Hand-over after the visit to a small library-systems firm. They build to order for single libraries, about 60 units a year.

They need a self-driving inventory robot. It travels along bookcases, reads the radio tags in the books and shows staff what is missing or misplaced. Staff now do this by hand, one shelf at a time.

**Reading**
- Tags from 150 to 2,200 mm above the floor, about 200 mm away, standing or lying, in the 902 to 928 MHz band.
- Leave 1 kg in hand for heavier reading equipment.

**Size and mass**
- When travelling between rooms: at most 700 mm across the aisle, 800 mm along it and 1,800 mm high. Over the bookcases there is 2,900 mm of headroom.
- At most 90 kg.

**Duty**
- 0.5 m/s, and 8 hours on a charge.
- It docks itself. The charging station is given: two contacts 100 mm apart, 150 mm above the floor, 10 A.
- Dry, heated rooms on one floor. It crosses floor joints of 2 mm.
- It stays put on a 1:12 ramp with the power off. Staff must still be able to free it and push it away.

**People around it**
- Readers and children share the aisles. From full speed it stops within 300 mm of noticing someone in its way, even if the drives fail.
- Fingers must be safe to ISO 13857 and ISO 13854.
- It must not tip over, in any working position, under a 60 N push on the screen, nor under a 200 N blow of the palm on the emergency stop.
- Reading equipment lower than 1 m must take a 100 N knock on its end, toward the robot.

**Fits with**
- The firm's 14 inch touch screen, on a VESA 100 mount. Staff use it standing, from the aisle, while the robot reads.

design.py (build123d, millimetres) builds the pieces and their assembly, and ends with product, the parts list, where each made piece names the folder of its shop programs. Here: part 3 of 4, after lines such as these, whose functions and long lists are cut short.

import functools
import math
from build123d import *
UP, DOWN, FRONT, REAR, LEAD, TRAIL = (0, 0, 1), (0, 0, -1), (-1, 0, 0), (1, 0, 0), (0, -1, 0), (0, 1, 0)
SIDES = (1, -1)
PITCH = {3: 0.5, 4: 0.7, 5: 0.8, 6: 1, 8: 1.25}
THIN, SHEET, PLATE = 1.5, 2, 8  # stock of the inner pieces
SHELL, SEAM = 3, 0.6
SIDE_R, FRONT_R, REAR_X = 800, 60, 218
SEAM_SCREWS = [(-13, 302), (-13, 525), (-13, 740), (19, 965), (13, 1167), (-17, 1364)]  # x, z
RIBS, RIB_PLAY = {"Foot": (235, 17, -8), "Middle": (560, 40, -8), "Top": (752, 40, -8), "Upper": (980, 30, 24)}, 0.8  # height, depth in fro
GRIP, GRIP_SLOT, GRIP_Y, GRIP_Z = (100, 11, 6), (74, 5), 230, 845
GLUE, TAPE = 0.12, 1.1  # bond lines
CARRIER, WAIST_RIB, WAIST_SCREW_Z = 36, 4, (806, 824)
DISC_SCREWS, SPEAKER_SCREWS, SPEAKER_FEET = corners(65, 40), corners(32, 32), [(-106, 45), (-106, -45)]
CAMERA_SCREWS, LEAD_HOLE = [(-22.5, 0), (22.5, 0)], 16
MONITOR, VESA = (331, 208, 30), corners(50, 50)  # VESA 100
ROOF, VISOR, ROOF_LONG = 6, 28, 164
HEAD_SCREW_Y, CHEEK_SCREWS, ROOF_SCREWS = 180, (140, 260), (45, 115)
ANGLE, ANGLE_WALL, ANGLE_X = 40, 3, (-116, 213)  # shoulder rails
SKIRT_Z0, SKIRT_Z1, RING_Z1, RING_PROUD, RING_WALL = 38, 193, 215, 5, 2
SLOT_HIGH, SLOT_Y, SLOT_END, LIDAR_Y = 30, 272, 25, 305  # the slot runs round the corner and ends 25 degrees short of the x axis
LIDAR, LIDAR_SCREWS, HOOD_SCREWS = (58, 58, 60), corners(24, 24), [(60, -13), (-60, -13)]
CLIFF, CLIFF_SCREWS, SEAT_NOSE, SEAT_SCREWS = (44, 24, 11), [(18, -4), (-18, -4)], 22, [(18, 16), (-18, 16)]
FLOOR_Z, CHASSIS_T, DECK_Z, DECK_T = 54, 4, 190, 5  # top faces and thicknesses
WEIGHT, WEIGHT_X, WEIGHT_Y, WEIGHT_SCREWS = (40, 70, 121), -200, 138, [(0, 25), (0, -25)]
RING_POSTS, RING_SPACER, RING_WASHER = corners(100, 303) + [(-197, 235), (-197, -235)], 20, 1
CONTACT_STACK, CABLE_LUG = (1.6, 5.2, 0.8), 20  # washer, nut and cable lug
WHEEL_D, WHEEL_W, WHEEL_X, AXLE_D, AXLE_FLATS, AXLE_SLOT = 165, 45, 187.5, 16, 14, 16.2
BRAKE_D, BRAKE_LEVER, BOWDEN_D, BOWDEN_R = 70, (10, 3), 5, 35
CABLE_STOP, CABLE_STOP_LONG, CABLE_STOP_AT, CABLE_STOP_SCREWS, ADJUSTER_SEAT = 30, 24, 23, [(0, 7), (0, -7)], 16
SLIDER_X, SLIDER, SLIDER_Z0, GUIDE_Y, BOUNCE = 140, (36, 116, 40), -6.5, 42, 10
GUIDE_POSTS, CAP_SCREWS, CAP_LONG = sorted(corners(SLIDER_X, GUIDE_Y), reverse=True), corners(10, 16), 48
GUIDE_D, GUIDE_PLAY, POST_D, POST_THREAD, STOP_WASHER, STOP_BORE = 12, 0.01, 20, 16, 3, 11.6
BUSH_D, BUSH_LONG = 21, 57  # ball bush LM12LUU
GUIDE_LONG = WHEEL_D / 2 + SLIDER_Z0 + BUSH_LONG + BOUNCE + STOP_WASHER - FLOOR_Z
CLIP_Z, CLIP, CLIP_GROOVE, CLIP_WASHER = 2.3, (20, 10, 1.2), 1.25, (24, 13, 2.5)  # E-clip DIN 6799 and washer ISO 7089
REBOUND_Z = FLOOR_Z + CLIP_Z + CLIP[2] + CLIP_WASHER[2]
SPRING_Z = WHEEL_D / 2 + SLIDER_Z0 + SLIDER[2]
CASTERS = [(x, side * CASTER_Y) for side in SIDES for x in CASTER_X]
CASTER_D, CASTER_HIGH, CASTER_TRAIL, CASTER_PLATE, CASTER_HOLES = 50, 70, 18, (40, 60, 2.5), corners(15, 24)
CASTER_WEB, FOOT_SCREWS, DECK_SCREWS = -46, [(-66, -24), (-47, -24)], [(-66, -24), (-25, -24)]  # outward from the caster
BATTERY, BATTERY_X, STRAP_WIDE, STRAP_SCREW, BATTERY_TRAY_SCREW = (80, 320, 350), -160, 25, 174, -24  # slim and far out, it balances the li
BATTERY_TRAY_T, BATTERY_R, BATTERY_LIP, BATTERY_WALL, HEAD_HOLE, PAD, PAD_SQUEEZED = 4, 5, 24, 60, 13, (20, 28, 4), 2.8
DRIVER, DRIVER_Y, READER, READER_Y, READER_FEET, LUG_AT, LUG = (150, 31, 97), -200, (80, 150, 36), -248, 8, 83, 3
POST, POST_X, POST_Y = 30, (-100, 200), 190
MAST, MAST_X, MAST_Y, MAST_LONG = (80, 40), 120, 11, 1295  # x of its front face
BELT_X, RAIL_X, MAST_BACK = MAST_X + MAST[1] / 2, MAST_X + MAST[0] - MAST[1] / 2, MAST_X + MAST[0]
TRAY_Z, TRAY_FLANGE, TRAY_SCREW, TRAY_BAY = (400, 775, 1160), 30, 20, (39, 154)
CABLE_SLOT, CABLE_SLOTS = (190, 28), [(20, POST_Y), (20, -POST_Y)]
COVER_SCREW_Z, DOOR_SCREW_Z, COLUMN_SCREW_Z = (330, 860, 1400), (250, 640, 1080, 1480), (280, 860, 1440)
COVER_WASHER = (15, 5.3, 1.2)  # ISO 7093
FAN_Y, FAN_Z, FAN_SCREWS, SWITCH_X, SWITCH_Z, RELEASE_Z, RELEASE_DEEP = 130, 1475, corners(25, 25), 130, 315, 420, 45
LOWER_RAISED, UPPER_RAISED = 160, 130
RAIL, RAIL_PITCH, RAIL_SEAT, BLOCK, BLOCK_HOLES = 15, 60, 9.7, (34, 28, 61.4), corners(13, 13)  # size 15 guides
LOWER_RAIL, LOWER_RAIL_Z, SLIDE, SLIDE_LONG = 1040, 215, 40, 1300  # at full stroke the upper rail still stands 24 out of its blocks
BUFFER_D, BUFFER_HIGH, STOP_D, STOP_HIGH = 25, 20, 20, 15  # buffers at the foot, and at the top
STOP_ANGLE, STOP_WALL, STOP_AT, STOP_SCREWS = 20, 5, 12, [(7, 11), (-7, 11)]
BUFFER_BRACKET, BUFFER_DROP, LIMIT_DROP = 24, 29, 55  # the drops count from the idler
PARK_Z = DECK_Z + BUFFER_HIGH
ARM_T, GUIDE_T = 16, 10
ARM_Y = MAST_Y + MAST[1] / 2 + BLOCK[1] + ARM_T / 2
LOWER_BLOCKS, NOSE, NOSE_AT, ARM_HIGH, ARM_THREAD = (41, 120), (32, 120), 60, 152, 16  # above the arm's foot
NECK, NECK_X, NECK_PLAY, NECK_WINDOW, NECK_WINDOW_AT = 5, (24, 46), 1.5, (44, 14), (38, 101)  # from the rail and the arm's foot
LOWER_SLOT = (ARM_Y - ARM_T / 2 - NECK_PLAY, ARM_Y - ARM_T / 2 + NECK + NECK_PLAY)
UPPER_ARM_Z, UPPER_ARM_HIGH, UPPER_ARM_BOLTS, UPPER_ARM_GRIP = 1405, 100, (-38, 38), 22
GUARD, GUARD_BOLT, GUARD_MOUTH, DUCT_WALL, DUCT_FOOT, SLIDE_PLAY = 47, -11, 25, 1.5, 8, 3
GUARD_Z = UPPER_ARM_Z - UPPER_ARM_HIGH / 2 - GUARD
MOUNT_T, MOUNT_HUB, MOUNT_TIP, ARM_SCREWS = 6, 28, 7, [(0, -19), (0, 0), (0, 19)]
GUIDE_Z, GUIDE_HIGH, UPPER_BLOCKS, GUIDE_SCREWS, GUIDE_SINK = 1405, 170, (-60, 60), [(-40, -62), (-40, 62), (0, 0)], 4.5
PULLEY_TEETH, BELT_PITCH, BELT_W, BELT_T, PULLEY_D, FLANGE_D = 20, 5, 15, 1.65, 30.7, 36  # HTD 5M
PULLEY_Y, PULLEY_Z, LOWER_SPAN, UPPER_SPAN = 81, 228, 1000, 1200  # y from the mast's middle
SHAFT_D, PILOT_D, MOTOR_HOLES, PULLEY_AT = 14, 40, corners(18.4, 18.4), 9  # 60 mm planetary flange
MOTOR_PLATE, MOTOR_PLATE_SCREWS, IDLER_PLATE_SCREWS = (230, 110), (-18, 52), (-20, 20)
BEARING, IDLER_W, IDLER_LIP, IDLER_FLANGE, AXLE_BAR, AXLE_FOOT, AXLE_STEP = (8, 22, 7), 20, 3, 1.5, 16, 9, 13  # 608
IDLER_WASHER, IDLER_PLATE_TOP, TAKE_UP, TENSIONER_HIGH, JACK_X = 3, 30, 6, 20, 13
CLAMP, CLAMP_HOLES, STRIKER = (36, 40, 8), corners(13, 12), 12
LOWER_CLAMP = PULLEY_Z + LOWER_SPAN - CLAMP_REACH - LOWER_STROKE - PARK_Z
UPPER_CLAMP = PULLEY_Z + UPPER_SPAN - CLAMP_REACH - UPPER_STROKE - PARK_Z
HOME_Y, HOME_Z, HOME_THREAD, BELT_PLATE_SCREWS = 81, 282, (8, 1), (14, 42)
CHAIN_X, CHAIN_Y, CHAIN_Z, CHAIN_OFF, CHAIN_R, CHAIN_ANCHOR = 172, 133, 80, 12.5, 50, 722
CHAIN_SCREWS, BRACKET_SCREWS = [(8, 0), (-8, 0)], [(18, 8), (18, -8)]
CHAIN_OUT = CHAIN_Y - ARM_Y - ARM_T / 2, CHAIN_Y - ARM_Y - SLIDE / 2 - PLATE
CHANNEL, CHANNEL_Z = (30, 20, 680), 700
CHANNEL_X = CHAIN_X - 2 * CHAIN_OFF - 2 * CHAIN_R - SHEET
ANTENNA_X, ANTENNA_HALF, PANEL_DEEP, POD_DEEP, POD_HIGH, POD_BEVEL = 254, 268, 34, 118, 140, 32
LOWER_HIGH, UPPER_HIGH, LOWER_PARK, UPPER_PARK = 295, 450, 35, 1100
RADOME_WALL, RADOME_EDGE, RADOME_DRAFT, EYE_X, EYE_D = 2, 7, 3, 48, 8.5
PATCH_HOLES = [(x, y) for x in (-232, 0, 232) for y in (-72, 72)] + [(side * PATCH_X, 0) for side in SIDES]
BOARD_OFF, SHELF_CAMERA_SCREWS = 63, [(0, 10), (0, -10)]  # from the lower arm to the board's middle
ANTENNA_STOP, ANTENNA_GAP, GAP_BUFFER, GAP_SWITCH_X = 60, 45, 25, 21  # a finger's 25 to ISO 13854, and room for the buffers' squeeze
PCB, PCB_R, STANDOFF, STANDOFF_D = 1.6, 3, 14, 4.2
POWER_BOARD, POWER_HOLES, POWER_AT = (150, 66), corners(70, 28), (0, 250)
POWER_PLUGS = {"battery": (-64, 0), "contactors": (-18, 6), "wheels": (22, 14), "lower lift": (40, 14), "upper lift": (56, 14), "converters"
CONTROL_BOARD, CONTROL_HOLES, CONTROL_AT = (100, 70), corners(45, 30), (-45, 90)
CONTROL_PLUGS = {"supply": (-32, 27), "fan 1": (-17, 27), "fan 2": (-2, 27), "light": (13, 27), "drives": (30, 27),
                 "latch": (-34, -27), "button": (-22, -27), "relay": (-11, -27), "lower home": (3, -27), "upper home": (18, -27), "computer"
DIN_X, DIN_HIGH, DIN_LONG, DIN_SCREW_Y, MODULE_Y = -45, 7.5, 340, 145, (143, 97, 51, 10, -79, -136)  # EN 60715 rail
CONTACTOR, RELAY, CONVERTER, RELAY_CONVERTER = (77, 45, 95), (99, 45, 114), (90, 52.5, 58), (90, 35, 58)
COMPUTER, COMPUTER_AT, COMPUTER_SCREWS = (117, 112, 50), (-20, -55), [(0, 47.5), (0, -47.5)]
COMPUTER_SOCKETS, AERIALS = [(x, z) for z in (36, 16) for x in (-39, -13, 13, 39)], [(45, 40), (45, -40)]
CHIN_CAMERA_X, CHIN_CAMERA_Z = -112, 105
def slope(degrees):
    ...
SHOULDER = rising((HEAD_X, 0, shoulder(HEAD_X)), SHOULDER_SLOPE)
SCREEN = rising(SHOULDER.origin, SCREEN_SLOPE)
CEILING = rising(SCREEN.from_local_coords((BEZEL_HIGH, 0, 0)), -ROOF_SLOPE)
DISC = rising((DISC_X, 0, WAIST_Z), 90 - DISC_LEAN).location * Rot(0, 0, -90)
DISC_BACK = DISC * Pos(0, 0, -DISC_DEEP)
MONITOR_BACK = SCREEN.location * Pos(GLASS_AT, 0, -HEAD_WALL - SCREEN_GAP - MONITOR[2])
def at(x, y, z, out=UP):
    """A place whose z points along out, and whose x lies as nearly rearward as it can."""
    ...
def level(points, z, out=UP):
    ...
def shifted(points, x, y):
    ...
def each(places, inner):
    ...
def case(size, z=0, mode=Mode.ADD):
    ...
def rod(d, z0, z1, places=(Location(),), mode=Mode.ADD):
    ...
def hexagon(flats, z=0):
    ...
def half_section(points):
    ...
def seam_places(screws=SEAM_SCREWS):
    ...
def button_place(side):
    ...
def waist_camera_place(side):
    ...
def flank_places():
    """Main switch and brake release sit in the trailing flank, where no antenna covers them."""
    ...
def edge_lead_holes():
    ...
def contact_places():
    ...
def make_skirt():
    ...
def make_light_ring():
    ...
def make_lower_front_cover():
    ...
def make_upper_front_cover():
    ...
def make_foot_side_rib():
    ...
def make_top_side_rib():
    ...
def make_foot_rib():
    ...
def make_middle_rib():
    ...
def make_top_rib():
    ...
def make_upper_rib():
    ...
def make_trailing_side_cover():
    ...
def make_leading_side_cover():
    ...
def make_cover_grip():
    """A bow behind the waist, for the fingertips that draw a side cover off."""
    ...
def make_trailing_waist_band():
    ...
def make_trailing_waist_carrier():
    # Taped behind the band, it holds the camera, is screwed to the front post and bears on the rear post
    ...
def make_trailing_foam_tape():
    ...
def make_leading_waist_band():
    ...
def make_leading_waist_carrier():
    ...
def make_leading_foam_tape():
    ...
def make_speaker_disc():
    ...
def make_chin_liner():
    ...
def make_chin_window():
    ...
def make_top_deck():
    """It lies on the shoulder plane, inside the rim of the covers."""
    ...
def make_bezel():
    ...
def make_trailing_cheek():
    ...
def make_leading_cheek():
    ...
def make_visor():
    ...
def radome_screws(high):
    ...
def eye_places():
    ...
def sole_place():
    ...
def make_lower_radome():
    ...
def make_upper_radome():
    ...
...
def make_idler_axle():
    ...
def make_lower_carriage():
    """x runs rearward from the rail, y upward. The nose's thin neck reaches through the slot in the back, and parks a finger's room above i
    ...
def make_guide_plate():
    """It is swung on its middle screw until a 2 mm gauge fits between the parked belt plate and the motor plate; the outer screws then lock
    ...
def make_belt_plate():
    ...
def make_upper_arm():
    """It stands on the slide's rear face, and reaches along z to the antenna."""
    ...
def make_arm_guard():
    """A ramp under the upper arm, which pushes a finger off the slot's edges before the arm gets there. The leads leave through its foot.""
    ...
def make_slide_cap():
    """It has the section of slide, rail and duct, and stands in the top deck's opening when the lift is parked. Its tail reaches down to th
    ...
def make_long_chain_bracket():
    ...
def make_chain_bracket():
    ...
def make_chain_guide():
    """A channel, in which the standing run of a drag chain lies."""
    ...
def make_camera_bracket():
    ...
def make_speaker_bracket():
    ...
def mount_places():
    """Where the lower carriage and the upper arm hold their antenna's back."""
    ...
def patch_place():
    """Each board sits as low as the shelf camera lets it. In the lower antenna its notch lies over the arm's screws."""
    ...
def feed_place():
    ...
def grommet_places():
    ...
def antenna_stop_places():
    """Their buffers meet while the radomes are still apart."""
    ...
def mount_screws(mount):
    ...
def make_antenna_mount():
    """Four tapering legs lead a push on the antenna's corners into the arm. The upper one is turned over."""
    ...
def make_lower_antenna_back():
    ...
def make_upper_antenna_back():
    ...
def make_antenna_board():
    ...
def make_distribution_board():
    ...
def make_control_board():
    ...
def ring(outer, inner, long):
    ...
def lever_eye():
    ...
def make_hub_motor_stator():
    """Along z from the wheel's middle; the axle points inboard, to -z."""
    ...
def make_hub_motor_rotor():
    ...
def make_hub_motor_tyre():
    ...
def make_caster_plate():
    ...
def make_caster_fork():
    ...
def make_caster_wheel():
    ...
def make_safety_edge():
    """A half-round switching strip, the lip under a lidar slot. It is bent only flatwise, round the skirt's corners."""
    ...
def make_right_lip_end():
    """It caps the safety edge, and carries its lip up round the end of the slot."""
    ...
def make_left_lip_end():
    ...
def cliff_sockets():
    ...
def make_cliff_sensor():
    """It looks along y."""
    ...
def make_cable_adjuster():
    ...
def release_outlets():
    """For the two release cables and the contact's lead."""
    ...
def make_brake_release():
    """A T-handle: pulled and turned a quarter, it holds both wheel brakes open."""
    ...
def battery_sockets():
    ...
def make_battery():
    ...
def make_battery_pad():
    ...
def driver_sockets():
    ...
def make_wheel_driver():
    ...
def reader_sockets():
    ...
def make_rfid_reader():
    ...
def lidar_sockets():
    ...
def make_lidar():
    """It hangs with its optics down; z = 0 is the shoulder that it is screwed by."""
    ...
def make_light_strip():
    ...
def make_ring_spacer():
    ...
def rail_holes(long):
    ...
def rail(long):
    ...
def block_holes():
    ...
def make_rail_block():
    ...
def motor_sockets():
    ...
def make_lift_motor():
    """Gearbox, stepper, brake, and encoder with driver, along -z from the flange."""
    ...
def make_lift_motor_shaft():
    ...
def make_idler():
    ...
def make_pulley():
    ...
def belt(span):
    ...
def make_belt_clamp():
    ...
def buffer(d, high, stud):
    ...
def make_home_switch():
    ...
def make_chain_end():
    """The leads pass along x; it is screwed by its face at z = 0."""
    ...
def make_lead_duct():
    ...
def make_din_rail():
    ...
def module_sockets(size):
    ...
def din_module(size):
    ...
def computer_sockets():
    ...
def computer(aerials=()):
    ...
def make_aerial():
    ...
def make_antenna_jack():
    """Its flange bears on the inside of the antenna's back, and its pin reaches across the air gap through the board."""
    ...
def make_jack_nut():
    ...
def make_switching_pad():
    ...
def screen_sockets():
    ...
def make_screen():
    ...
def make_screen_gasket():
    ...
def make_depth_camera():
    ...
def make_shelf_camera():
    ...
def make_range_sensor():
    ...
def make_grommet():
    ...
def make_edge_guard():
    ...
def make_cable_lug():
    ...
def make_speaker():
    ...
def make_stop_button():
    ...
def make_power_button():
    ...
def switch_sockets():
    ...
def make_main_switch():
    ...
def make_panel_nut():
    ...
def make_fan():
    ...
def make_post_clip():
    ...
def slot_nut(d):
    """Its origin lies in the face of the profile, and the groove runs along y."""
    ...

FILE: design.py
@functools.cache
def standard(name):
    """Screws, nuts and other small standard parts, by their catalogue name."""
    kind, size = name.split()
    d, long = (*(float(v) for v in size.lstrip("M").split("x")), 0)[:2]
    with BuildPart() as p:
        if kind in ("ISO4762", "ISO7380", "ISO4026"):
            rod(d, -long, 0)
            chamfer(p.edges().sort_by(Axis.Z)[0], min(0.12 * d, 0.6))
            top = {"ISO4762": d, "ISO7380": 0.55 * d, "ISO4026": 0}[kind]
            if kind == "ISO4762":
                rod({4: 7, 5: 8.5, 6: 10, 8: 13}[d], 0, d)
                chamfer(p.edges().sort_by(Axis.Z)[-1], 0.09 * d)
            elif kind == "ISO7380":
                r = {3: 5.7, 4: 7.6, 5: 9.5, 6: 10.5}[d] / 2
                with BuildSketch(Plane.XZ):
                    with BuildLine():
                        Polyline((0.39 * d, top), (0, top), (0, 0), (r, 0), (r, 0.08 * d))
                        RadiusArc((0.39 * d, top), (r, 0.08 * d), 1.2 * d)
                    make_face()
                revolve(axis=Axis.Z)
            extrude(hexagon({"ISO4762": 0.8, "ISO7380": 0.62, "ISO4026": 0.5}[kind] * d, top), -0.55 * (top or d), mode=Mode.SUBTRACT)
        elif kind == "TAPPING":
            revolve(half_section([(0, -long), (0.1 * d, -long), (d / 2, 0.8 * d - long), (d / 2, 0), (0.95 * d, 0), (0.95 * d, 0.48 * d), (0.63 * d, 0.83 * d), (0, 0.83 * d)]), Axis.Z)
            for cross in ((d, 0.7, d), (0.7, d, d)):
                case(cross, 0.4 * d, Mode.SUBTRACT)
        else:
            if kind in ("ISO10511", "ISO4032", "ISO4035"):
                flats, high = {4: (7, 3.2), 6: (10, 5.2), 8: (13, 4)}[d]
                extrude(hexagon(flats), high)
            if kind == "ISO10511":
                rod(flats - 0.6, high, high + 1.8)
            elif kind == "ISO7089":
                rod(2 * d, 0, 1.6)
                d += 0.4
            elif kind == "INSERT":
                rod(d + 1, -long, 0)
            elif kind == "STANDOFF":
                rod(STANDOFF_D, 0, long)
            elif kind == "CLINCH":
                rod(STANDOFF_D, -0.9, 0)
                rod(6.3, 0, 1.5)
            rod(d, -20, 20, mode=Mode.SUBTRACT)
    return p.part


# ---- Harness
def plug(place, out, sunk=4):
    """The first straight of a lead, from the floor of its socket."""
    return [(place * Pos(0, 0, z)).position for z in (-sunk, out)]


def lane(side, k, z):
    """Leads rise in two rows between the posts at each end, tied to the trays. The drive rail keeps to the trailing end."""
    return Vector(-65 + 8.5 * k, side * (POST_Y + (7 if k % 2 else -7)), z)


def rise(start, side, k, end):
    return [*start, lane(side, k, Vector(start[-1]).Z), lane(side, k, Vector(end[-1]).Z), *end[::-1]]


def lead(d, colour, way):
    """A cable through the corners of its way. A body's name carries the points after it; a number is the next corner's radius, else 3.2 diameters."""
    body, stops, radii = "frame", [], {}
    for item in way:
        if isinstance(item, str):
            body = item
        elif isinstance(item, int):
            radii[len(stops)] = item
        else:
            stops.append((body, Vector(item)))
    runs = [(b - a).normalized() for (_, a), (_, b) in zip(stops, stops[1:])]
    through = [(*stops[0], runs[0])]
    for k, ((body, corner), a, b) in enumerate(zip(stops[1:], runs, runs[1:]), 1):
        back = radii.get(k, 3.2 * d) * slope(a.get_angle(b) / 2)
        through += [spot for spot in ((body, corner - a * back, a), (body, corner + b * back, b))[:1 + (back > 0.5)] if (spot[1] - through[-1][1]).length > 0.5]
    through.append((*stops[-1], runs[-1]))
    return {"d": d, "finish": f"{colour} plastic", "through": [[body, [round(v, 2) for v in p], [round(v, 4) for v in w]] for body, p, w in through]}


if __name__ == "__main__":
    # ---- Where the units stand
    lower_z, upper_z, axle_z = PARK_Z + LOWER_RAISED, PARK_Z + UPPER_RAISED, WHEEL_D / 2
    mast_faces = [MAST_Y + side * MAST[1] / 2 for side in SIDES]
    tracks = ("shelf", "aisle")
    sliders = [Pos(side * SLIDER_X, 0, axle_z) for side in SIDES]
    wheels = [Rot(0, 0, turn) * at(WHEEL_X, 0, axle_z, REAR) for turn in (0, 180)]
    casters, caster_wheels = level(CASTERS, CASTER_HIGH), level(shifted(CASTERS, 0, CASTER_TRAIL), CASTER_D / 2, REAR)
    caster_brackets = [Pos(x, y) * Rot(0, 0, 180 * (x < 0)) for x, y in CASTERS]
    both_ends = [Rot(0, 0, turn) for turn in (0, 180)]
    cable_stops, seats = each(both_ends, [Pos(SLIDER_X, 0, SPRING_Z)]), each(hood_places(), seat_places())
    adjusters, cliff_sensors = each(cable_stops, [adjuster_place()]), each(seats, [on_seat()])
    lidars = each(hood_places(), [Pos(0, LIDAR_Y - SLOT_Y, SLOT_HIGH + THIN)])
    battery, driver, reader = Pos(BATTERY_X, 0, DECK_Z + BATTERY_TRAY_T), Pos(0, DRIVER_Y, FLOOR_Z), Pos(0, READER_Y, DECK_Z) * Rot(0, 0, -90)
    power_board = Pos(*POWER_AT, DECK_Z - DECK_T + STANDOFF)
    trays = [Pos(0, 0, z) for z in TRAY_Z]
    modules = [Pos(DIN_X, y, TRAY_Z[0]) for y in MODULE_Y]
    contactors, (relay, relay_converter), converters = modules[:2], modules[2:4], modules[4:]  # 12 and 19 V
    computers = each(trays[1:], [Pos(*COMPUTER_AT)])
    control_board = trays[1] * Pos(*CONTROL_AT, STANDOFF - SHEET)
    camera_bracket = trays[2] * Pos(CHIN_CAMERA_X, 0)
    depth_cameras = [waist_camera_place(side) for side in SIDES] + [camera_bracket * at(0, 0, CHIN_CAMERA_Z, FRONT)]
    main_switch, release = (place * Pos(0, 0, z) for place, z in zip(flank_places(), (-SHELL - 0.2, 0.02)))
    both_flanks = [Location(), at(0, 0, SHELL, DOWN)]
    motor_plate = at(MAST_X - PLATE, MAST_Y, PULLEY_Z, REAR)
    motors, homes = each([motor_plate], level(motor_centres(), 0)), each([motor_plate], level(home_switches(), 0))
    shafts = [motors[0], motors[1] * Rot(0, 0, 180)]
    pulleys = each(shafts, [Pos(0, 0, PULLEY_AT)])
    axles = [motor * Pos(0, span, PLATE) for motor, span in zip(motors, (LOWER_SPAN, UPPER_SPAN))]
    bearings = each(axles, [Pos(0, 0, AXLE_STEP + k * BEARING[2]) for k in (0, 1)])
    idler_plates = [at(MAST_X - PLATE, MAST_Y, PULLEY_Z + LOWER_SPAN, REAR), at(MAST_X, MAST_Y, PULLEY_Z + UPPER_SPAN, FRONT) * Rot(0, 0, 180)]
    tensioners = each(idler_plates, [Pos(0, IDLER_PLATE_TOP + TAKE_UP + TENSIONER_HIGH / 2)])
    buffer_brackets, limits = each(axles, [Pos(0, -BUFFER_DROP)]), each(axles, [Pos(0, -LIMIT_DROP, -PLATE)])
    lower_rail, upper_rail = Pos(RAIL_X, mast_faces[0], LOWER_RAIL_Z), Pos(RAIL_X, SLIDE / 2 - ARM_Y, upper_z)
    blocks = [Pos(RAIL_X, mast_faces[0], lower_z + z) for z in LOWER_BLOCKS] + [Pos(RAIL_X, SLIDE / 2 - ARM_Y, GUIDE_Z + z) for z in UPPER_BLOCKS]
    carriage, belt_plate = at(RAIL_X, ARM_Y + ARM_T / 2, lower_z, LEAD), at(RAIL_X, -ARM_Y - SLIDE / 2, upper_z, LEAD)
    guide_plate, upper_arm = at(RAIL_X, mast_faces[1], GUIDE_Z, LEAD), at(RAIL_X + SLIDE / 2, -ARM_Y, UPPER_ARM_Z + UPPER_RAISED, REAR)
    arm_guard = upper_arm * Pos(0, -UPPER_ARM_HIGH / 2)
    clamps = [carriage * at(BELT_X - RAIL_X, LOWER_CLAMP, -BELT_T, DOWN), belt_plate * at(BELT_X - RAIL_X, UPPER_CLAMP, -BELT_T, DOWN)]
    chain_brackets = [carriage * at(CHAIN_X - RAIL_X, CHAIN_Z, 0, DOWN), belt_plate * at(CHAIN_X - RAIL_X, CHAIN_Z, PLATE)]
    chain_ends = [p * at(0, 0, out, FRONT) for p, out in zip(chain_brackets, CHAIN_OUT)] + [at(CHANNEL_X + SHEET, side * CHAIN_Y, CHAIN_ANCHOR, REAR) * Rot(0, 0, 90) for side in SIDES]
    antennas = [Pos(ANTENNA_X, 0, LOWER_PARK + LOWER_RAISED), Pos(ANTENNA_X, 0, UPPER_PARK + UPPER_RAISED)]
    mounts, grommets, antenna_stops = ([antenna * place for antenna, place in zip(antennas, places)] for places in (mount_places(), grommet_places(), antenna_stop_places()))
    patches, feeds = each(antennas, [patch_place()]), each(antennas, [feed_place()])
    shelf_cameras, gap_switch = each(antennas, [at(SHEET, 0, POD_HIGH / 2, REAR)]), antenna_stops[1] * on_stop(GAP_SWITCH_X)
    exits = [Vector(ANTENNA_X - 20, y, z) for y, z in ((sum(LOWER_SLOT) / 2, lower_z + NECK_WINDOW_AT[1]), (-ARM_Y, GUARD_Z + UPPER_RAISED + GUARD_MOUTH - 7))]

    # ---- Fasteners: catalogue name and places. Screws that clamp metal to metal get thread lock; none that touches ABS, polycarbonate or acrylic does.
    def lifted(places, z):
        return each(places, [Pos(0, 0, z)])

    def behind(places, z):
        return each(places, [at(0, 0, -z, DOWN)])

    radome_places = each(antennas[:1], radome_screws(LOWER_HIGH)) + each(antennas[1:], radome_screws(UPPER_HIGH))
    board_holes = each([power_board], level(POWER_HOLES, 0)) + each([control_board], level(CONTROL_HOLES, 0)) + each(patches, level(PATCH_HOLES, 0))
    speaker_feet = level(SPEAKER_FEET, TRAY_Z[1] + SHEET)
    din_screws = level([(DIN_X, side * DIN_SCREW_Y) for side in SIDES], TRAY_Z[0] + 1)
    bracket_screws = each([camera_bracket], level(BRACKET_SCREWS, SHEET)) + each(trays[1:], channel_screws())
    on_stud = [behind(contact_places(), SHELL + 0.03 + sum(CONTACT_STACK[:k])) for k in range(4)]
    fasteners = {
        "Post screw": ("ISO7380 M6x16", level(GUIDE_POSTS, FLOOR_Z - CHASSIS_T, DOWN) + level(GUIDE_POSTS, DECK_Z)),
        "Caster bracket screw": ("ISO7380 M5x12", level(round_casters(FOOT_SCREWS), FLOOR_Z - CHASSIS_T, DOWN) + level(round_casters(DECK_SCREWS), DECK_Z)),
        "Caster screw": ("ISO7380 M4x8", each(casters, level(CASTER_HOLES, -CASTER_PLATE[2], DOWN))),
        "Weight screw": ("ISO7380 M6x16", level(weight_screws(), FLOOR_Z - CHASSIS_T, DOWN)),
        "Cliff sensor screw": ("TAPPING 2.9x19", each(cliff_sensors, level(CLIFF_SCREWS, CLIFF[2]))),
        "Seat screw": ("TAPPING 2.9x9.5", each(seats, level(SEAT_SCREWS, -THIN, DOWN))),
        "Cable stop screw": ("ISO4762 M4x16", each(cable_stops, level(CABLE_STOP_SCREWS, STOP_WALL))),
        "Adjuster nut": ("ISO4032 M6", adjusters),
        "Cap screw": ("ISO4762 M5x20", each(sliders, level(CAP_SCREWS, -AXLE_FLATS / 2 - PLATE, DOWN))),  # 2.5 N m
        "Hood screw": ("ISO7380 M4x6", hood_screws()),
        "Lug screw": ("ISO7380 M4x8", level(lug_screws(DRIVER_Y), FLOOR_Z + LUG) + level(lug_screws(READER_Y), DECK_Z + LUG)),
        "Battery screw": ("ISO7380 M4x12", each([battery], level(battery_screws(BATTERY_TRAY_SCREW), 0) + level(battery_screws(0), SHEET))),
        "Lidar screw": ("ISO7380 M3x6", each(lidars, level(LIDAR_SCREWS, -THIN, DOWN))),
        "Board standoff": (f"STANDOFF M3x{STANDOFF}", lifted(board_holes, -STANDOFF)),
        "Board screw": ("ISO7380 M3x6", lifted(board_holes, PCB)),
        "Ring screw": ("ISO7380 M4x10", level(RING_POSTS, RING_Z1 + 0.8 * RING_WASHER)),
        "Contact washer": ("ISO7089 M6", on_stud[0]),
        "Contact nut": ("ISO4032 M6", on_stud[1]),
        "Contact lock nut": ("ISO10511 M6", on_stud[3]),
        "Frame screw": ("ISO4762 M8x25", level(frame_feet(), DECK_Z - DECK_T, DOWN)),
        "Rail screw": ("ISO4762 M4x16", each([lower_rail], rail_holes(LOWER_RAIL)[::2]) + each([upper_rail], rail_holes(SLIDE_LONG)[::2])),
        "Carriage screw": ("ISO4762 M4x20", lifted(each(blocks[:2], block_holes()), ARM_T)),
        "Block screw": ("ISO4762 M4x10", lifted(each(blocks[2:], block_holes()), GUIDE_T - GUIDE_SINK)),
        "Guide plate screw": ("ISO4762 M5x20", each([guide_plate], level(GUIDE_SCREWS, GUIDE_T))),
        "Plate screw": ("ISO4762 M5x16", [at(MAST_X - PLATE, MAST_Y, PULLEY_Z + z, FRONT) for z in (*MOTOR_PLATE_SCREWS, *(span + z for span in (LOWER_SPAN, UPPER_SPAN) for z in IDLER_PLATE_SCREWS))]),
        "Tensioner screw": ("ISO4762 M5x16", [at(MAST_X - PLATE, MAST_Y, place.position.Z, FRONT) for place in tensioners]),
        "Jack screw": ("ISO4762 M4x35", each(tensioners, [jack_place(TENSIONER_HIGH / 2)])),  # the belt's pull keeps it tight
        "Belt plate screw": ("ISO4762 M5x16", each([belt_plate], level([(0, y) for y in BELT_PLATE_SCREWS], PLATE))),
        "Arm bolt": ("ISO4762 M5x30", each([upper_arm], level([(0, y) for y in UPPER_ARM_BOLTS], UPPER_ARM_GRIP)) + [arm_guard * Pos(0, GUARD_BOLT, UPPER_ARM_GRIP)]),
        "Motor screw": ("ISO4762 M5x16", each(motors, level(MOTOR_HOLES, PLATE))),
        "Set screw": ("ISO4026 M4x5", each(pulleys, [at(SHAFT_D / 2 + 5, 0, PULLEY_AT / 2, REAR)])),
        "Switch nut": ("ISO4035 M8x1", behind(homes + limits, 0) + [gap_switch]),
        "Buffer bracket screw": ("ISO4762 M4x16", each(buffer_brackets, level(STOP_SCREWS, -PLATE, DOWN))),
        "Antenna stop screw": ("ISO7380 M4x8", each(antenna_stops, level(STOP_SCREWS, -SHEET, DOWN))),
        "Idler screw": ("ISO4762 M5x40", lifted(bearings[1::2], BEARING[2] + IDLER_WASHER)),
        "Clamp screw": ("ISO4762 M4x35", each(clamps[:1], level(CLAMP_HOLES, CLAMP[2] + STRIKER)) + each(clamps[1:], level(CLAMP_HOLES, -BELT_T - PLATE, DOWN))),
        "Clamp nut": ("ISO10511 M4", each(clamps[1:], level(CLAMP_HOLES, CLAMP[2] + STRIKER))),
        "Bracket screw": ("ISO7380 M4x10", bracket_screws + speaker_feet + din_screws),
        "Bracket nut": ("ISO10511 M4", behind(bracket_screws + speaker_feet, 2 * SHEET) + behind(din_screws, SHEET + 1)),
        "Chain screw": ("ISO7380 M4x8", each(chain_ends, level(CHAIN_SCREWS, -SHEET, DOWN)) + each(chain_brackets, level(BRACKET_SCREWS, SHEET))),
        "Tray screw": ("ISO7380 M5x10", each(trays, tray_screws())),
        "Computer screw": ("ISO7380 M4x8", each(computers, level(COMPUTER_SCREWS, -SHEET, DOWN))),
        "Camera screw": ("ISO7380 M3x6", each(depth_cameras[:2], level(CAMERA_SCREWS, -SHELL, DOWN)) + each(depth_cameras[2:], level(CAMERA_SCREWS, -SHEET, DOWN))
                         + each(shelf_cameras, level(SHELF_CAMERA_SCREWS, -SHEET, DOWN))),
        "Head bracket screw": ("ISO7380 M5x12", head_bracket_screws()),
        "Screen screw": ("ISO7380 M4x10", each([MONITOR_BACK], level(VESA, -DECK_T, DOWN))),
        "Shoulder screw": ("ISO7380 M5x10", shoulder_screws(1) + shoulder_screws(-1)),
        "Cheek screw": ("TAPPING 3.5x16", each([SHOULDER.location], cheek_screws(1) + cheek_screws(-1))),
        "Visor screw": ("TAPPING 3.5x16", [CEILING.location * at(x, side * HEAD_SCREW_Y, ROOF) for x in ROOF_SCREWS for side in SIDES]),
        "Waist screw with thread lock": ("ISO7380 M5x12", [at(POST_X[0] + POST / 2 + WAIST_RIB, side * POST_Y, z, REAR) for side in SIDES for z in WAIST_SCREW_Z]),
        "Disc screw": ("TAPPING 2.9x9.5", each([DISC_BACK], level(SPEAKER_SCREWS, -3, DOWN) + level(DISC_SCREWS, -SHEET, DOWN))),
        "Seam insert": ("INSERT M4x6", lifted(seam_places(), -SHELL - GLUE - 0.02)),
        "Seam screw": ("ISO7380 M4x10", lifted(seam_places(), 0.02)),
        "Cover screw": ("ISO7380 M5x12", [at(REAR_X + COVER_WASHER[2], side * POST_Y, z, REAR) for side in SIDES for z in COVER_SCREW_Z]),
        "Door screw": ("ISO7380 M5x12", [at(REAR_X + THIN, side * POST_Y, z, REAR) for side in SIDES for z in DOOR_SCREW_Z]),
        "Column screw": ("ISO7380 M5x30", [at(REAR_X + THIN, MAST_Y, z, REAR) for z in COLUMN_SCREW_Z]),
        "Fan screw": ("ISO7380 M4x10", each([fan_place(side) for side in SIDES], level(FAN_SCREWS, THIN))),
        "Antenna screw with thread lock": ("ISO7380 M5x16", each(mounts, level(ARM_SCREWS, SHEET))),
        "Mount screw": ("ISO7380 M4x8", mount_screws(mounts[0]) + mount_screws(mounts[1])),
        "Radome nut": ("CLINCH M3", behind(radome_places, RADOME_WALL + SHEET + 0.02)),
        "Radome screw": ("ISO7380 M3x8", radome_places),
    }
    grips = {"Belt plate screw": PLATE, "Arm bolt": UPPER_ARM_GRIP, "Guide plate screw": GUIDE_T, "Plate screw": PLATE, "Tensioner screw": PLATE, "Tray screw": SHEET,
             "Head bracket screw": DECK_T, "Shoulder screw": ANGLE_WALL, "Waist screw with thread lock": WAIST_RIB, "Cover screw": SHELL + COVER_WASHER[2],
             "Door screw": SHELL + THIN, "Column screw": REAR_X + THIN - MAST_BACK}
    slot_nuts = [p for name, grip in grips.items() for p in lifted(fasteners[name][1], -grip)]

    def copies(piece, places):
        return [place * piece for place in places]

    def fitted(name):
        return copies(standard(fasteners[name][0]), fasteners[name][1])

    assembly = Compound(children=[
        Pos(0, 0, FLOOR_Z) * make_chassis(),  # Chassis-1
        Pos(0, 0, DECK_Z) * make_deck(),  # Deck-1
        *copies(make_right_caster_bracket(), caster_brackets[::3]),  # Right caster bracket
        *copies(make_left_caster_bracket(), caster_brackets[1:3]),  # Left caster bracket
        *copies(make_counterweight(), [Pos(WEIGHT_X, side * WEIGHT_Y, FLOOR_Z) for side in SIDES]),  # Counterweight
        *copies(make_guide_post(), level(GUIDE_POSTS, FLOOR_Z)),  # Guide post
        *copies(make_wheel_slider(), sliders),  # Wheel slider
        *copies(make_axle_cap(), lifted(sliders, -AXLE_FLATS / 2 - PLATE)),  # Axle cap
        *copies(ring(BUSH_D - 0.03, GUIDE_D + 0.03, BUSH_LONG), level(GUIDE_POSTS, axle_z + SLIDER_Z0)),  # Slider bush
        *copies(make_wheel_spring(), level(GUIDE_POSTS, SPRING_Z)),  # Wheel spring
        *copies(ring(CLIP_WASHER[0], STOP_BORE, axle_z + SLIDER_Z0 - BOUNCE - REBOUND_Z), level(GUIDE_POSTS, REBOUND_Z)),  # Rebound buffer
        *copies(ring(*CLIP_WASHER), level(GUIDE_POSTS, REBOUND_Z - CLIP_WASHER[2])),  # Post washer
        *copies(make_post_clip(), level(GUIDE_POSTS, FLOOR_Z + CLIP_Z)),  # Post clip
        *copies(make_cable_stop(), cable_stops),  # Cable stop
        *copies(make_cable_adjuster(), adjusters),  # Cable adjuster
        *copies(ring(POST_D, STOP_BORE, STOP_WASHER), level(GUIDE_POSTS, FLOOR_Z + GUIDE_LONG - STOP_WASHER)),  # Bump washer
        *copies(make_hub_motor_stator(), wheels),  # Hub motor stator
        *copies(make_hub_motor_rotor(), wheels),  # Hub motor rotor
        *copies(make_hub_motor_tyre(), wheels),  # Tyre
        *copies(make_caster_plate(), casters),  # Caster plate
        *copies(make_caster_fork(), casters),  # Caster fork
        *copies(make_caster_wheel(), caster_wheels),  # Caster wheel
        *copies(make_lidar_hood(), hood_places()),  # Lidar hood
        *copies(make_lidar(), lidars),  # Lidar
        *copies(make_sensor_seat(), seats),  # Sensor seat
        *copies(make_cliff_sensor(), cliff_sensors),  # Cliff sensor
        battery * make_battery(),  # Battery-1
        battery * make_battery_strap(),  # Battery strap-1
        *copies(make_battery_pad(), [battery * Pos(0, side * (BATTERY[1] / 2 - 20), BATTERY[2] + PAD_SQUEEZED - PAD[2]) for side in SIDES]),  # Battery pad
        Pos(BATTERY_X, 0, DECK_Z) * make_battery_tray(),  # Battery tray-1
        *copies(make_edge_guard(), level(CABLE_SLOTS, DECK_Z)),  # Edge guard
        driver * make_wheel_driver(),  # Wheel driver-1
        power_board * make_distribution_board(),  # Distribution board-1
        reader * make_rfid_reader(),  # RFID reader-1
        Location() * make_skirt(),  # Skirt-1
        *copies(make_safety_edge(), both_ends),  # Safety edge
        *copies(make_right_lip_end(), both_ends),  # Right lip end
        *copies(make_left_lip_end(), both_ends),  # Left lip end
        *copies(make_charging_contact(), contact_places()),  # Charging contact
        *copies(make_cable_lug(), on_stud[2]),  # Cable lug
        Pos(0, 0, SKIRT_Z1) * make_light_strip(),  # Light strip-1
        *copies(make_ring_spacer(), level(RING_POSTS, SKIRT_Z1)),  # Ring spacer
        *copies(ring(10, 4.3, RING_WASHER), level(RING_POSTS, RING_Z1)),  # Ring washer
        Location() * make_light_ring(),  # Light ring-1
        *copies(make_front_post(), level(frame_feet()[:2], DECK_Z)),  # Front post
        *copies(make_rear_post(), level(frame_feet()[2:4], DECK_Z)),  # Rear post
        Pos(MAST_X + MAST[0] / 2, MAST_Y, DECK_Z) * make_mast(),  # Mast-1
        *copies(make_tray(), trays),  # Tray
        motor_plate * make_motor_plate(),  # Motor plate-1
        *copies(make_lift_motor(), motors),  # Lift motor
        *copies(make_lift_motor_shaft(), shafts),  # Lift motor shaft
        *copies(make_pulley(), pulleys),  # Pulley
        *copies(make_home_switch(), homes),  # Home switch
        *copies(make_home_switch(), limits),  # Limit switch
        gap_switch * make_home_switch(),  # Gap switch-1
        *copies(make_idler_plate(), idler_plates),  # Idler plate
        *copies(make_tensioner(), tensioners),  # Tensioner
        *copies(make_idler_axle(), axles),  # Idler axle
        *copies(ring(12.5, BEARING[0], BEARING[2]), bearings),  # Idler bearing inner ring
        *copies(ring(BEARING[1], 12.6, BEARING[2]), bearings),  # Idler bearing outer ring
        *copies(ring(12, 5.3, IDLER_WASHER), lifted(bearings[1::2], BEARING[2])),  # Idler washer
        *copies(make_idler(), lifted(axles, AXLE_STEP - IDLER_LIP)),  # Idler
        motors[0] * Pos(0, 0, BELT_X - MAST_X + PLATE) * belt(LOWER_SPAN),  # Lower belt-1
        motors[1] * Pos(0, 0, BELT_X - MAST_X + PLATE) * belt(UPPER_SPAN),  # Upper belt-1
        *copies(make_belt_clamp(), clamps),  # Belt clamp
        *copies(make_striker(), lifted(clamps, CLAMP[2])),  # Striker
        *copies(buffer(BUFFER_D, BUFFER_HIGH, PLATE), level(buffer_feet(), DECK_Z)),  # Lift buffer
        *copies(make_buffer_bracket(), buffer_brackets),  # Buffer bracket
        *copies(make_antenna_stop(), antenna_stops),  # Antenna stop
        *copies(buffer(STOP_D, STOP_HIGH, STOP_WALL), each(buffer_brackets, [on_stop()])),  # Stop buffer
        *copies(buffer(STOP_D, GAP_BUFFER, STOP_WALL), each(antenna_stops, [on_stop()])),  # Gap buffer
        lower_rail * rail(LOWER_RAIL),  # Lower rail-1
        upper_rail * rail(SLIDE_LONG),  # Upper rail-1
        *copies(make_rail_block(), blocks),  # Rail block
        carriage * make_lower_carriage(),  # Lower carriage-1
        guide_plate * make_guide_plate(),  # Guide plate-1
        Pos(RAIL_X, -ARM_Y, upper_z) * make_slide(),  # Slide-1
        Pos(RAIL_X, -ARM_Y, upper_z + SLIDE_LONG) * make_slide_cap(),  # Slide cap-1
        belt_plate * make_belt_plate(),  # Belt plate-1
        upper_arm * make_upper_arm(),  # Upper arm-1
        arm_guard * make_arm_guard(),  # Arm guard-1
        Pos(RAIL_X + (SLIDE + ARM_T) / 2, -ARM_Y, upper_z + DUCT_FOOT) * make_lead_duct(),  # Lead duct-1
        chain_brackets[0] * make_long_chain_bracket(),  # Long chain bracket-1
        chain_brackets[1] * make_chain_bracket(),  # Chain bracket-1
        *copies(make_chain_guide(), [Pos(CHANNEL_X, side * CHAIN_Y, CHANNEL_Z) * Rot(0, 0, -90) for side in SIDES]),  # Chain guide

        *copies(make_chain_end(), chain_ends),  # Chain end
        *copies(make_antenna_mount(), [mount * Pos(0, 0, -MOUNT_T / 2) * Rot(0, turn, 0) for mount, turn in zip(mounts, (0, 180))]),  # Antenna mount
        antennas[0] * make_lower_antenna_back(),  # Lower antenna back-1
        antennas[1] * make_upper_antenna_back(),  # Upper antenna back-1
        *copies(make_antenna_board(), patches),  # Antenna board
        *copies(make_antenna_jack(), feeds),  # Antenna jack
        *copies(make_jack_nut(), feeds),  # Jack nut
        *copies(make_shelf_camera(), shelf_cameras),  # Shelf camera
        *copies(make_range_sensor(), lifted(each(antennas, eye_places()), -RADOME_WALL)),  # Range sensor
        *copies(make_grommet(), grommets),  # Grommet
        antennas[0] * make_lower_radome(),  # Lower radome-1
        antennas[1] * make_upper_radome(),  # Upper radome-1
        antennas[0] * sole_place() * make_switching_pad(),  # Switching pad-1
        Pos(DIN_X, 0, TRAY_Z[0]) * make_din_rail(),  # DIN rail-1
        *copies(din_module(CONTACTOR), contactors),  # Contactor
        relay * din_module(RELAY),  # Safety relay-1
        relay_converter * din_module(RELAY_CONVERTER),  # Relay converter-1
        converters[0] * din_module(CONVERTER),  # Auxiliary converter-1
        converters[1] * din_module(CONVERTER),  # Computer converter-1
        computers[0] * computer(),  # Navigation computer-1
        computers[1] * computer(AERIALS),  # Inventory computer-1
        *copies(make_aerial(), each(computers[1:], level(AERIALS, COMPUTER[2]))),  # Wireless aerial
        control_board * make_control_board(),  # Control board-1
        camera_bracket * make_camera_bracket(),  # Camera bracket-1
        *copies(make_depth_camera(), depth_cameras),  # Depth camera
        Location() * make_head_bracket(),  # Head bracket-1
        MONITOR_BACK * make_screen(),  # Screen-1
        MONITOR_BACK * Pos(0, 0, MONITOR[2]) * make_screen_gasket(),  # Screen gasket-1
        SHOULDER.location * make_trailing_shoulder_rail(),  # Trailing shoulder rail-1
        SHOULDER.location * make_leading_shoulder_rail(),  # Leading shoulder rail-1
        SHOULDER.location * make_top_deck(),  # Top deck-1
        SCREEN.location * make_bezel(),  # Bezel-1
        Location() * make_trailing_cheek(),  # Trailing cheek-1
        Location() * make_leading_cheek(),  # Leading cheek-1
        CEILING.location * make_visor(),  # Visor-1
        Location() * make_trailing_waist_band(),  # Trailing waist band-1
        Location() * make_leading_waist_band(),  # Leading waist band-1
        Location() * make_trailing_waist_carrier(),  # Trailing waist carrier-1
        Location() * make_leading_waist_carrier(),  # Leading waist carrier-1
        Location() * make_trailing_foam_tape(),  # Trailing foam tape-1
        Location() * make_leading_foam_tape(),  # Leading foam tape-1
        DISC * make_speaker_disc(),  # Speaker disc-1
        DISC_BACK * make_speaker(),  # Speaker-1
        Location() * make_speaker_bracket(),  # Speaker bracket-1
        button_place(1) * make_power_button(),  # Power button-1
        button_place(-1) * make_stop_button(),  # Emergency stop button-1
        *copies(make_panel_nut(), behind([button_place(side) for side in SIDES], SHELL + 0.2) + flank_places()[:1] + behind([release], SHELL + 0.2)),  # Panel nut
        Location() * make_trailing_side_cover(),  # Trailing side cover-1
        Location() * make_leading_side_cover(),  # Leading side cover-1
        *copies(make_cover_grip(), [at(REAR_X + GLUE, side * GRIP_Y, GRIP_Z, LEAD) * Rot(0, 0, -90) for side in SIDES]),  # Cover grip
        *copies(ring(*COVER_WASHER), lifted(fasteners["Cover screw"][1], -COVER_WASHER[2])),  # Cover washer
        *copies(make_seam_block(), lifted(seam_places(), -SHELL - GLUE)),  # Seam block
        Location() * make_lower_front_cover(),  # Lower front cover-1
        Location() * make_upper_front_cover(),  # Upper front cover-1
        Pos(0, 0, RIBS["Foot"][0]) * make_foot_rib(),  # Foot rib-1
        Pos(0, 0, RIBS["Middle"][0]) * make_middle_rib(),  # Middle rib-1
        Pos(0, 0, RIBS["Top"][0]) * make_top_rib(),  # Top rib-1
        Pos(0, 0, RIBS["Upper"][0]) * make_upper_rib(),  # Upper rib-1
        *copies(make_foot_side_rib(), each([Pos(0, 0, RIBS["Foot"][0])], both_flanks)),  # Foot side rib
        *copies(make_top_side_rib(), each([Pos(0, 0, RIBS["Top"][0])], both_flanks)),  # Top side rib
        Location() * make_chin_liner(),  # Chin liner-1
        Location() * make_chin_window(),  # Chin window-1
        Location() * make_column_cover(),  # Column cover-1
        *copies(make_column_spacer(), [Pos(MAST_BACK, 0, z) * Rot(0, 90, 0) for z in COLUMN_SCREW_Z]),  # Column spacer
        Location() * make_trailing_door(),  # Trailing door-1
        Location() * make_leading_door(),  # Leading door-1
        *copies(make_fan(), [fan_place(side) for side in SIDES]),  # Fan
        main_switch * make_main_switch(),  # Main switch-1
        release * make_brake_release(),  # Brake release-1
        *copies(slot_nut(5), slot_nuts),  # Slot nut
        *copies(slot_nut(4), lifted(fasteners["Rail screw"][1], -RAIL_SEAT)),  # Rail nut
        *fitted("Post screw"),  # Post screw
        *fitted("Caster bracket screw"),  # Caster bracket screw
        *fitted("Caster screw"),  # Caster screw
        *fitted("Weight screw"),  # Weight screw
        *fitted("Cliff sensor screw"),  # Cliff sensor screw
        *fitted("Seat screw"),  # Seat screw
        *fitted("Cable stop screw"),  # Cable stop screw
        *fitted("Adjuster nut"),  # Adjuster nut
        *fitted("Cap screw"),  # Cap screw
        *fitted("Hood screw"),  # Hood screw
        *fitted("Lug screw"),  # Lug screw
        *fitted("Battery screw"),  # Battery screw
        *fitted("Lidar screw"),  # Lidar screw
        *fitted("Board standoff"),  # Board standoff
        *fitted("Board screw"),  # Board screw
        *fitted("Ring screw"),  # Ring screw
        *fitted("Contact washer"),  # Contact washer
        *fitted("Contact nut"),  # Contact nut
        *fitted("Contact lock nut"),  # Contact lock nut
        *fitted("Frame screw"),  # Frame screw
        *fitted("Rail screw"),  # Rail screw
        *fitted("Carriage screw"),  # Carriage screw
        *fitted("Block screw"),  # Block screw
        *fitted("Guide plate screw"),  # Guide plate screw
        *fitted("Plate screw"),  # Plate screw
        *fitted("Tensioner screw"),  # Tensioner screw
        *fitted("Jack screw"),  # Jack screw
        *fitted("Belt plate screw"),  # Belt plate screw
        *fitted("Arm bolt"),  # Arm bolt
        *fitted("Motor screw"),  # Motor screw
        *fitted("Set screw"),  # Set screw
        *fitted("Switch nut"),  # Switch nut
        *fitted("Buffer bracket screw"),  # Buffer bracket screw
        *fitted("Antenna stop screw"),  # Antenna stop screw
        *fitted("Idler screw"),  # Idler screw
        *fitted("Clamp screw"),  # Clamp screw
        *fitted("Clamp nut"),  # Clamp nut
        *fitted("Bracket screw"),  # Bracket screw
        *fitted("Bracket nut"),  # Bracket nut
        *fitted("Chain screw"),  # Chain screw
        *fitted("Tray screw"),  # Tray screw
        *fitted("Computer screw"),  # Computer screw
        *fitted("Camera screw"),  # Camera screw
        *fitted("Head bracket screw"),  # Head bracket screw
        *fitted("Screen screw"),  # Screen screw
        *fitted("Shoulder screw"),  # Shoulder screw
        *fitted("Cheek screw"),  # Cheek screw
        *fitted("Visor screw"),  # Visor screw
        *fitted("Waist screw with thread lock"),  # Waist screw with thread lock
        *fitted("Disc screw"),  # Disc screw
        *fitted("Seam insert"),  # Seam insert
        *fitted("Seam screw"),  # Seam screw
        *fitted("Cover screw"),  # Cover screw
        *fitted("Door screw"),  # Door screw
        *fitted("Column screw"),  # Column screw
        *fitted("Fan screw"),  # Fan screw
        *fitted("Antenna screw with thread lock"),  # Antenna screw with thread lock
        *fitted("Mount screw"),  # Mount screw
        *fitted("Radome nut"),  # Radome nut
        *fitted("Radome screw"),  # Radome screw
    ])

    # ---- Words for the lists below
    def run(name, first, last=None):
        return [f"{name}-{k}" for k in range(first, (last or first) + 1)]

    def put(names, way=None, travel=30):
        names = [names] if isinstance(names, str) else names
        return [{"put": names, **({"from": [round(v, 5) for v in way], "travel": travel} if way else {})}]

    def axis(place):
        return tuple(place.z_axis.direction)

    def drive(name, first=1, last=None, way=1):
        """Steps that bring these fasteners in, each along its own axis."""
        size, places = fasteners[name]
        steps = {}
        for k in range(first, (last or len(places)) + 1):
            steps.setdefault(tuple(round(way * v, 5) for v in axis(places[k - 1])), []).append(f"{name}-{k}")
        return [step for along, names in steps.items() for step in put(names, along, 35 if size.startswith("ISO4035") else 14 + round(standard(size).bounding_box().size.Z))]

    def reach(name, numbers, out, *onward):
        """Fasteners that are brought in between the posts, and then along their axis."""
        return [{"put": [f"{name}-{k}" for k in numbers], "path": [[round(out * v, 3) for v in axis(fasteners[name][1][numbers[0] - 1])], *onward]}]

    def aside(name, steps, way, travel):
        return [{"group": name, "steps": steps}, *put(f"@{name}", way, travel)]

    def made(material, finish, *names):
        return {name: {"folder": name.lower().replace(" ", "_"), "material": material, "finish": finish} for name in names}

    def bought(what, finish, grams, threads=(), **more):
        return {"bought": what, "finish": finish, "grams": grams, **({"threads": threads} if threads else {}), **more}

    def threads(places, d, depth, male=False, pitch=None):
        return [{"male": male, "d": d, "pitch": pitch or PITCH[d], "from": list(p.position), "to": list((p * Pos(0, 0, -depth)).position)} for p in places]

    def lidar_unit(k):
        steps = put(f"Lidar hood-{k}") + put(f"Lidar-{k}", UP, 40) + drive("Lidar screw", 4 * k - 3, 4 * k)
        for n in (2 * k - 1, 2 * k):
            steps += (put(f"Sensor seat-{n}", UP) + drive("Seat screw", 2 * n - 1, 2 * n)
                      + put(f"Cliff sensor-{n}", axis(cliff_sensors[n - 1])) + drive("Cliff sensor screw", 2 * n - 1, 2 * n))
        return aside(f"lidar {k}", steps, UP, 100)

    def wheel_unit(k):
        hub, pair = [f"{name}-{k}" for name in ("Hub motor stator", "Hub motor rotor", "Tyre")], (2 * k - 1, 2 * k)
        steps = (put(f"Wheel slider-{k}") + put(run("Slider bush", *pair), UP, 50) + put(hub, axis(wheels[k - 1]), 50) + put(f"Axle cap-{k}", DOWN, 90) + drive("Cap screw", 4 * k - 3, 4 * k)
                 + put(f"Cable stop-{k}", UP, 60) + drive("Cable stop screw", *pair)
                 + aside(f"adjuster {k}", put(f"Cable adjuster-{k}") + drive("Adjuster nut", k, k, -1), axis(adjusters[k - 1]), 30))
        for n in pair:
            steps += aside(f"guide post {n}", put(f"Guide post-{n}") + put(f"Bump washer-{n}", DOWN, 100), UP, 120)
        return aside(f"wheel unit {k}", steps + put(run("Rebound buffer", *pair), DOWN) + put(run("Post washer", *pair), DOWN) + put(run("Post clip", *pair), FRONT, 14), UP, 200)

    def idler_unit(k):
        rings = [step for n in (2 * k - 1, 2 * k) for step in put([f"Idler bearing inner ring-{n}", f"Idler bearing outer ring-{n}"], REAR)]
        wheel = aside(f"idler {k}", put(f"Idler-{k}") + rings, REAR, 30)  # it comes with its bearings fitted
        steps = (put(f"Idler plate-{k}") + put(f"Buffer bracket-{k}", REAR) + drive("Buffer bracket screw", 2 * k - 1, 2 * k) + put(f"Stop buffer-{k}", DOWN)
                 + put(f"Limit switch-{k}", FRONT) + drive("Switch nut", k + 2, k + 2) + put(f"Idler axle-{k}", REAR) + wheel + put(f"Idler washer-{k}", REAR) + drive("Idler screw", k, k))
        return (aside(f"idler unit {k}", steps, FRONT, 60) + drive("Plate screw", 2 * k + 1, 2 * k + 2)
                + put(f"Tensioner-{k}", FRONT) + drive("Tensioner screw", k, k) + drive("Jack screw", k, k))

    def chain_unit(k, holder, way, travel):
        return aside(f"chain end {k}", put(holder) + put(f"Chain end-{k}", axis(chain_ends[k - 1])) + drive("Chain screw", 2 * k - 1, 2 * k), way, travel)

    def waist_half(k, name, button):
        side = SIDES[k - 1]
        outward, inside = axis(button_place(side)), (0.6, -0.8 * side, 0)
        steps = (put(f"{name} waist band-1") + put(f"{name} foam tape-1", inside, 200) + put(f"{name} waist carrier-1", inside, 200) + put(f"Depth camera-{k}", (0, side, 0), 40)
                 + drive("Camera screw", 2 * k - 1, 2 * k) + put(button, outward, 50) + put(f"Panel nut-{k}", [-v for v in outward], 40))
        return aside(f"waist half {k}", steps, (0, side, 0), 300) + reach("Waist screw with thread lock", (2 * k - 1, 2 * k), 40, (0, 0, 200), (0, side * 200, 0))

    def side_unit(k, name):
        """The seam blocks are bonded while they are screwed to the front covers, which lie against the side cover in the trim fixture."""
        count = len(SEAM_SCREWS)
        numbers = range(count * (k - 1) + 1, count * k + 1)
        steps = [step for n in numbers for step in aside(f"seam block {n}", put(f"Seam block-{n}") + drive("Seam insert", n, n), [-v for v in axis(seam_places()[n - 1])], 30)]
        steps += put(f"Cover grip-{k}", REAR) + put([f"Foot side rib-{k}", f"Top side rib-{k}"], (-0.6, -0.8 * SIDES[k - 1], 0), 200)
        if k == 1:
            steps += put("Main switch-1", [-v for v in axis(main_switch)]) + put("Panel nut-3", axis(main_switch))
            steps += put("Brake release-1", axis(release), 60) + put("Panel nut-4", [-v for v in axis(release)], 50)
        return (aside(f"side cover {k}", put(f"{name} side cover-1") + steps, (0, SIDES[k - 1], 0), 200)
                + put(run("Cover washer", 3 * k - 2, 3 * k), REAR) + drive("Cover screw", 3 * k - 2, 3 * k))

    def antenna_copies(k, name):
        return [f"{name} antenna back-1", f"{name} radome-1", f"Antenna board-{k}", f"Shelf camera-{k}", f"Grommet-{k}", *run("Range sensor", 2 * k - 1, 2 * k),
                *run("Board standoff", 8 * k + 1, 8 * k + 8), *run("Board screw", 8 * k + 1, 8 * k + 8), *run("Camera screw", 2 * k + 5, 2 * k + 6),
                *run("Antenna screw with thread lock", 3 * k - 2, 3 * k), *run("Radome nut", 4 * k - 3, 4 * k), *run("Radome screw", 4 * k - 3, 4 * k), f"Belt clamp-{k}",
                *run("Clamp screw", 4 * k - 3, 4 * k), f"Striker-{k}", f"Chain end-{k}", *run("Chain screw", 2 * k - 1, 2 * k), *run("Chain screw", 2 * k + 7, 2 * k + 8),
                f"Antenna mount-{k}", *run("Mount screw", 4 * k - 3, 4 * k), f"Antenna jack-{k}", f"Jack nut-{k}",
                f"Antenna stop-{k}", f"Gap buffer-{k}", *run("Antenna stop screw", 2 * k - 1, 2 * k)]

    def antenna_unit(k, name):
        """Back, jack and board are built and measured on the bench."""
        stop = put(f"Antenna stop-{k}") + (put("Gap switch-1", UP) + drive("Switch nut", 5)) * (k == 2) + put(f"Gap buffer-{k}", (0, 0, SIDES[k - 1]))
        back = (put(f"{name} antenna back-1") + drive("Radome nut", 4 * k - 3, 4 * k) + drive("Board standoff", 8 * k + 1, 8 * k + 8, -1) + put(f"Grommet-{k}", REAR)
                + put(f"Antenna jack-{k}", REAR) + put(f"Jack nut-{k}", FRONT) + put(f"Shelf camera-{k}", REAR) + drive("Camera screw", 2 * k + 5, 2 * k + 6)
                + put(f"Antenna mount-{k}", FRONT) + drive("Mount screw", 4 * k - 3, 4 * k) + aside(f"antenna stop {k}", stop, FRONT, 30) + drive("Antenna stop screw", 2 * k - 1, 2 * k)
                + put(f"Antenna board-{k}", REAR, 120) + drive("Board screw", 8 * k + 1, 8 * k + 8))
        shell = (put(f"{name} radome-1") + [step for n, eye in zip((2 * k - 1, 2 * k), eye_places()) for step in put(f"Range sensor-{n}", [-v for v in axis(eye)])]
                 + put("Switching pad-1", DOWN) * (k == 1))
        return (aside(f"antenna back {k}", back, REAR, 40) + drive("Antenna screw with thread lock", 3 * k - 2, 3 * k)
                + aside(f"radome {k}", shell, REAR, 130) + drive("Radome screw", 4 * k - 3, 4 * k))

    # ---- Cables
    power = {name: power_board * at(*xy, PCB) for name, xy in POWER_PLUGS.items()}
    control = {name: control_board * at(*xy, PCB) for name, xy in CONTROL_PLUGS.items()}
    pack, amplifier, radio = each([battery], battery_sockets()), each([driver], driver_sockets()), each([reader], reader_sockets())
    first, second = (each([place], module_sockets(CONTACTOR)) for place in contactors)
    terminals, steady = each([relay], module_sockets(RELAY)), each([relay_converter], module_sockets(RELAY_CONVERTER))
    leading_inputs, guard, trailing_inputs = (terminals[k::3] for k in range(3))
    twelve, nineteen = (each([place], module_sockets(CONVERTER)) for place in converters)
    navigation, inventory = (each([place], computer_sockets()) for place in computers)
    lower_motor, upper_motor = (each([place], motor_sockets()) for place in motors)
    scanners, display, breaker = each(lidars, lidar_sockets()), each([MONITOR_BACK], screen_sockets()), each([main_switch], switch_sockets())

    def up_to(place, z, sunk=4):
        return plug(place, z - place.position.Z, sunk)

    def link(a, b, z, sunk=4):
        return up_to(a, z, sunk) + up_to(b, z)[::-1]

    def from_bay(start, side, k, end):
        """Out of the base through the slot in the deck."""
        return [*start, lane(side, k, DECK_Z - 25), lane(side, k, Vector(end[-1]).Z), *end[::-1]]

    def fan_loop(side):
        """Slack, so that the door can be drawn off and its fan unscrewed."""
        return [(REAR_X - x, side * (FAN_Y + 24), FAN_Z + z) for x, z in ((15, 12), (40, 12), (40, -160), (75, -160), (75, -80))]

    def pod_loop(port):
        """Slack, so that the radome can be held off while its range sensors are plugged in."""
        start, way = plug(port, 160), port.z_axis.direction
        return start + [start[1] - way * back + (x, 0, z) for back, x, z in ((0, 50, 0), (80, 50, 0), (80, 0, -10))]

    def guard_leads(k):
        """From a safety edge up the chassis's air inlet, through the two cliff sensors at its end, and on to the safety relay."""
        side, hole = SIDES[k], edge_lead_holes()[k]
        ports = sorted(each(cliff_sensors[2 * k:2 * k + 2], cliff_sockets()), key=lambda port: port.position.X)
        up = [(-70, side * 140, z) for z in (hole.position.Z, 120)]
        return [lead(4, "yellow", [*plug(behind([hole], 0)[0], 62, 0), *up, *plug(ports[0], 30)[::-1]]),
                lead(4, "yellow", [*plug(ports[1], 14), *plug(ports[2], 14)[::-1]]),
                lead(4, "yellow", from_bay(plug(ports[3], 30) + [((70, 215, 125), (45, -228, 162))[k]], side, (7, 10)[k], up_to((trailing_inputs, leading_inputs)[k][6], 566)))]

    def release_cable(k):
        """A Bowden cable from the handle, through the deck's slot, to a slider's stop; its wire goes on to the brake's lever."""
        body, x, y = f"{tracks[k]} slider", 105, POST_Y - 5 * SIDES[k]
        start, end = plug(release * release_outlets()[k], 42, 0), plug(adjusters[k], 70, -ADJUSTER_SEAT)
        bends = [start[1], (x, y, 250), (x, y, end[1].Z - 8 * k)]
        return [lead(BOWDEN_D, "black", [start[0], *[item for corner in bends for item in (BOWDEN_R, corner)], body, BOWDEN_R, *end[::-1]]),
                {**lead(1.5, "grey", [body, end[0], (wheels[k] * lever_eye()).position]), "finish": "steel"}]

    def limit_lead(k, socket):
        """Down in front of the mast, tied to the trays' stays."""
        start, y = plug(behind(limits, 30)[k], 15, 0), MAST_Y + SIDES[k] * (MAST[1] / 2 + 4)
        return lead(3, "grey", [*start, (start[1].X, y, start[1].Z), (start[1].X, y, 316), *up_to(socket, 316)[::-1]])
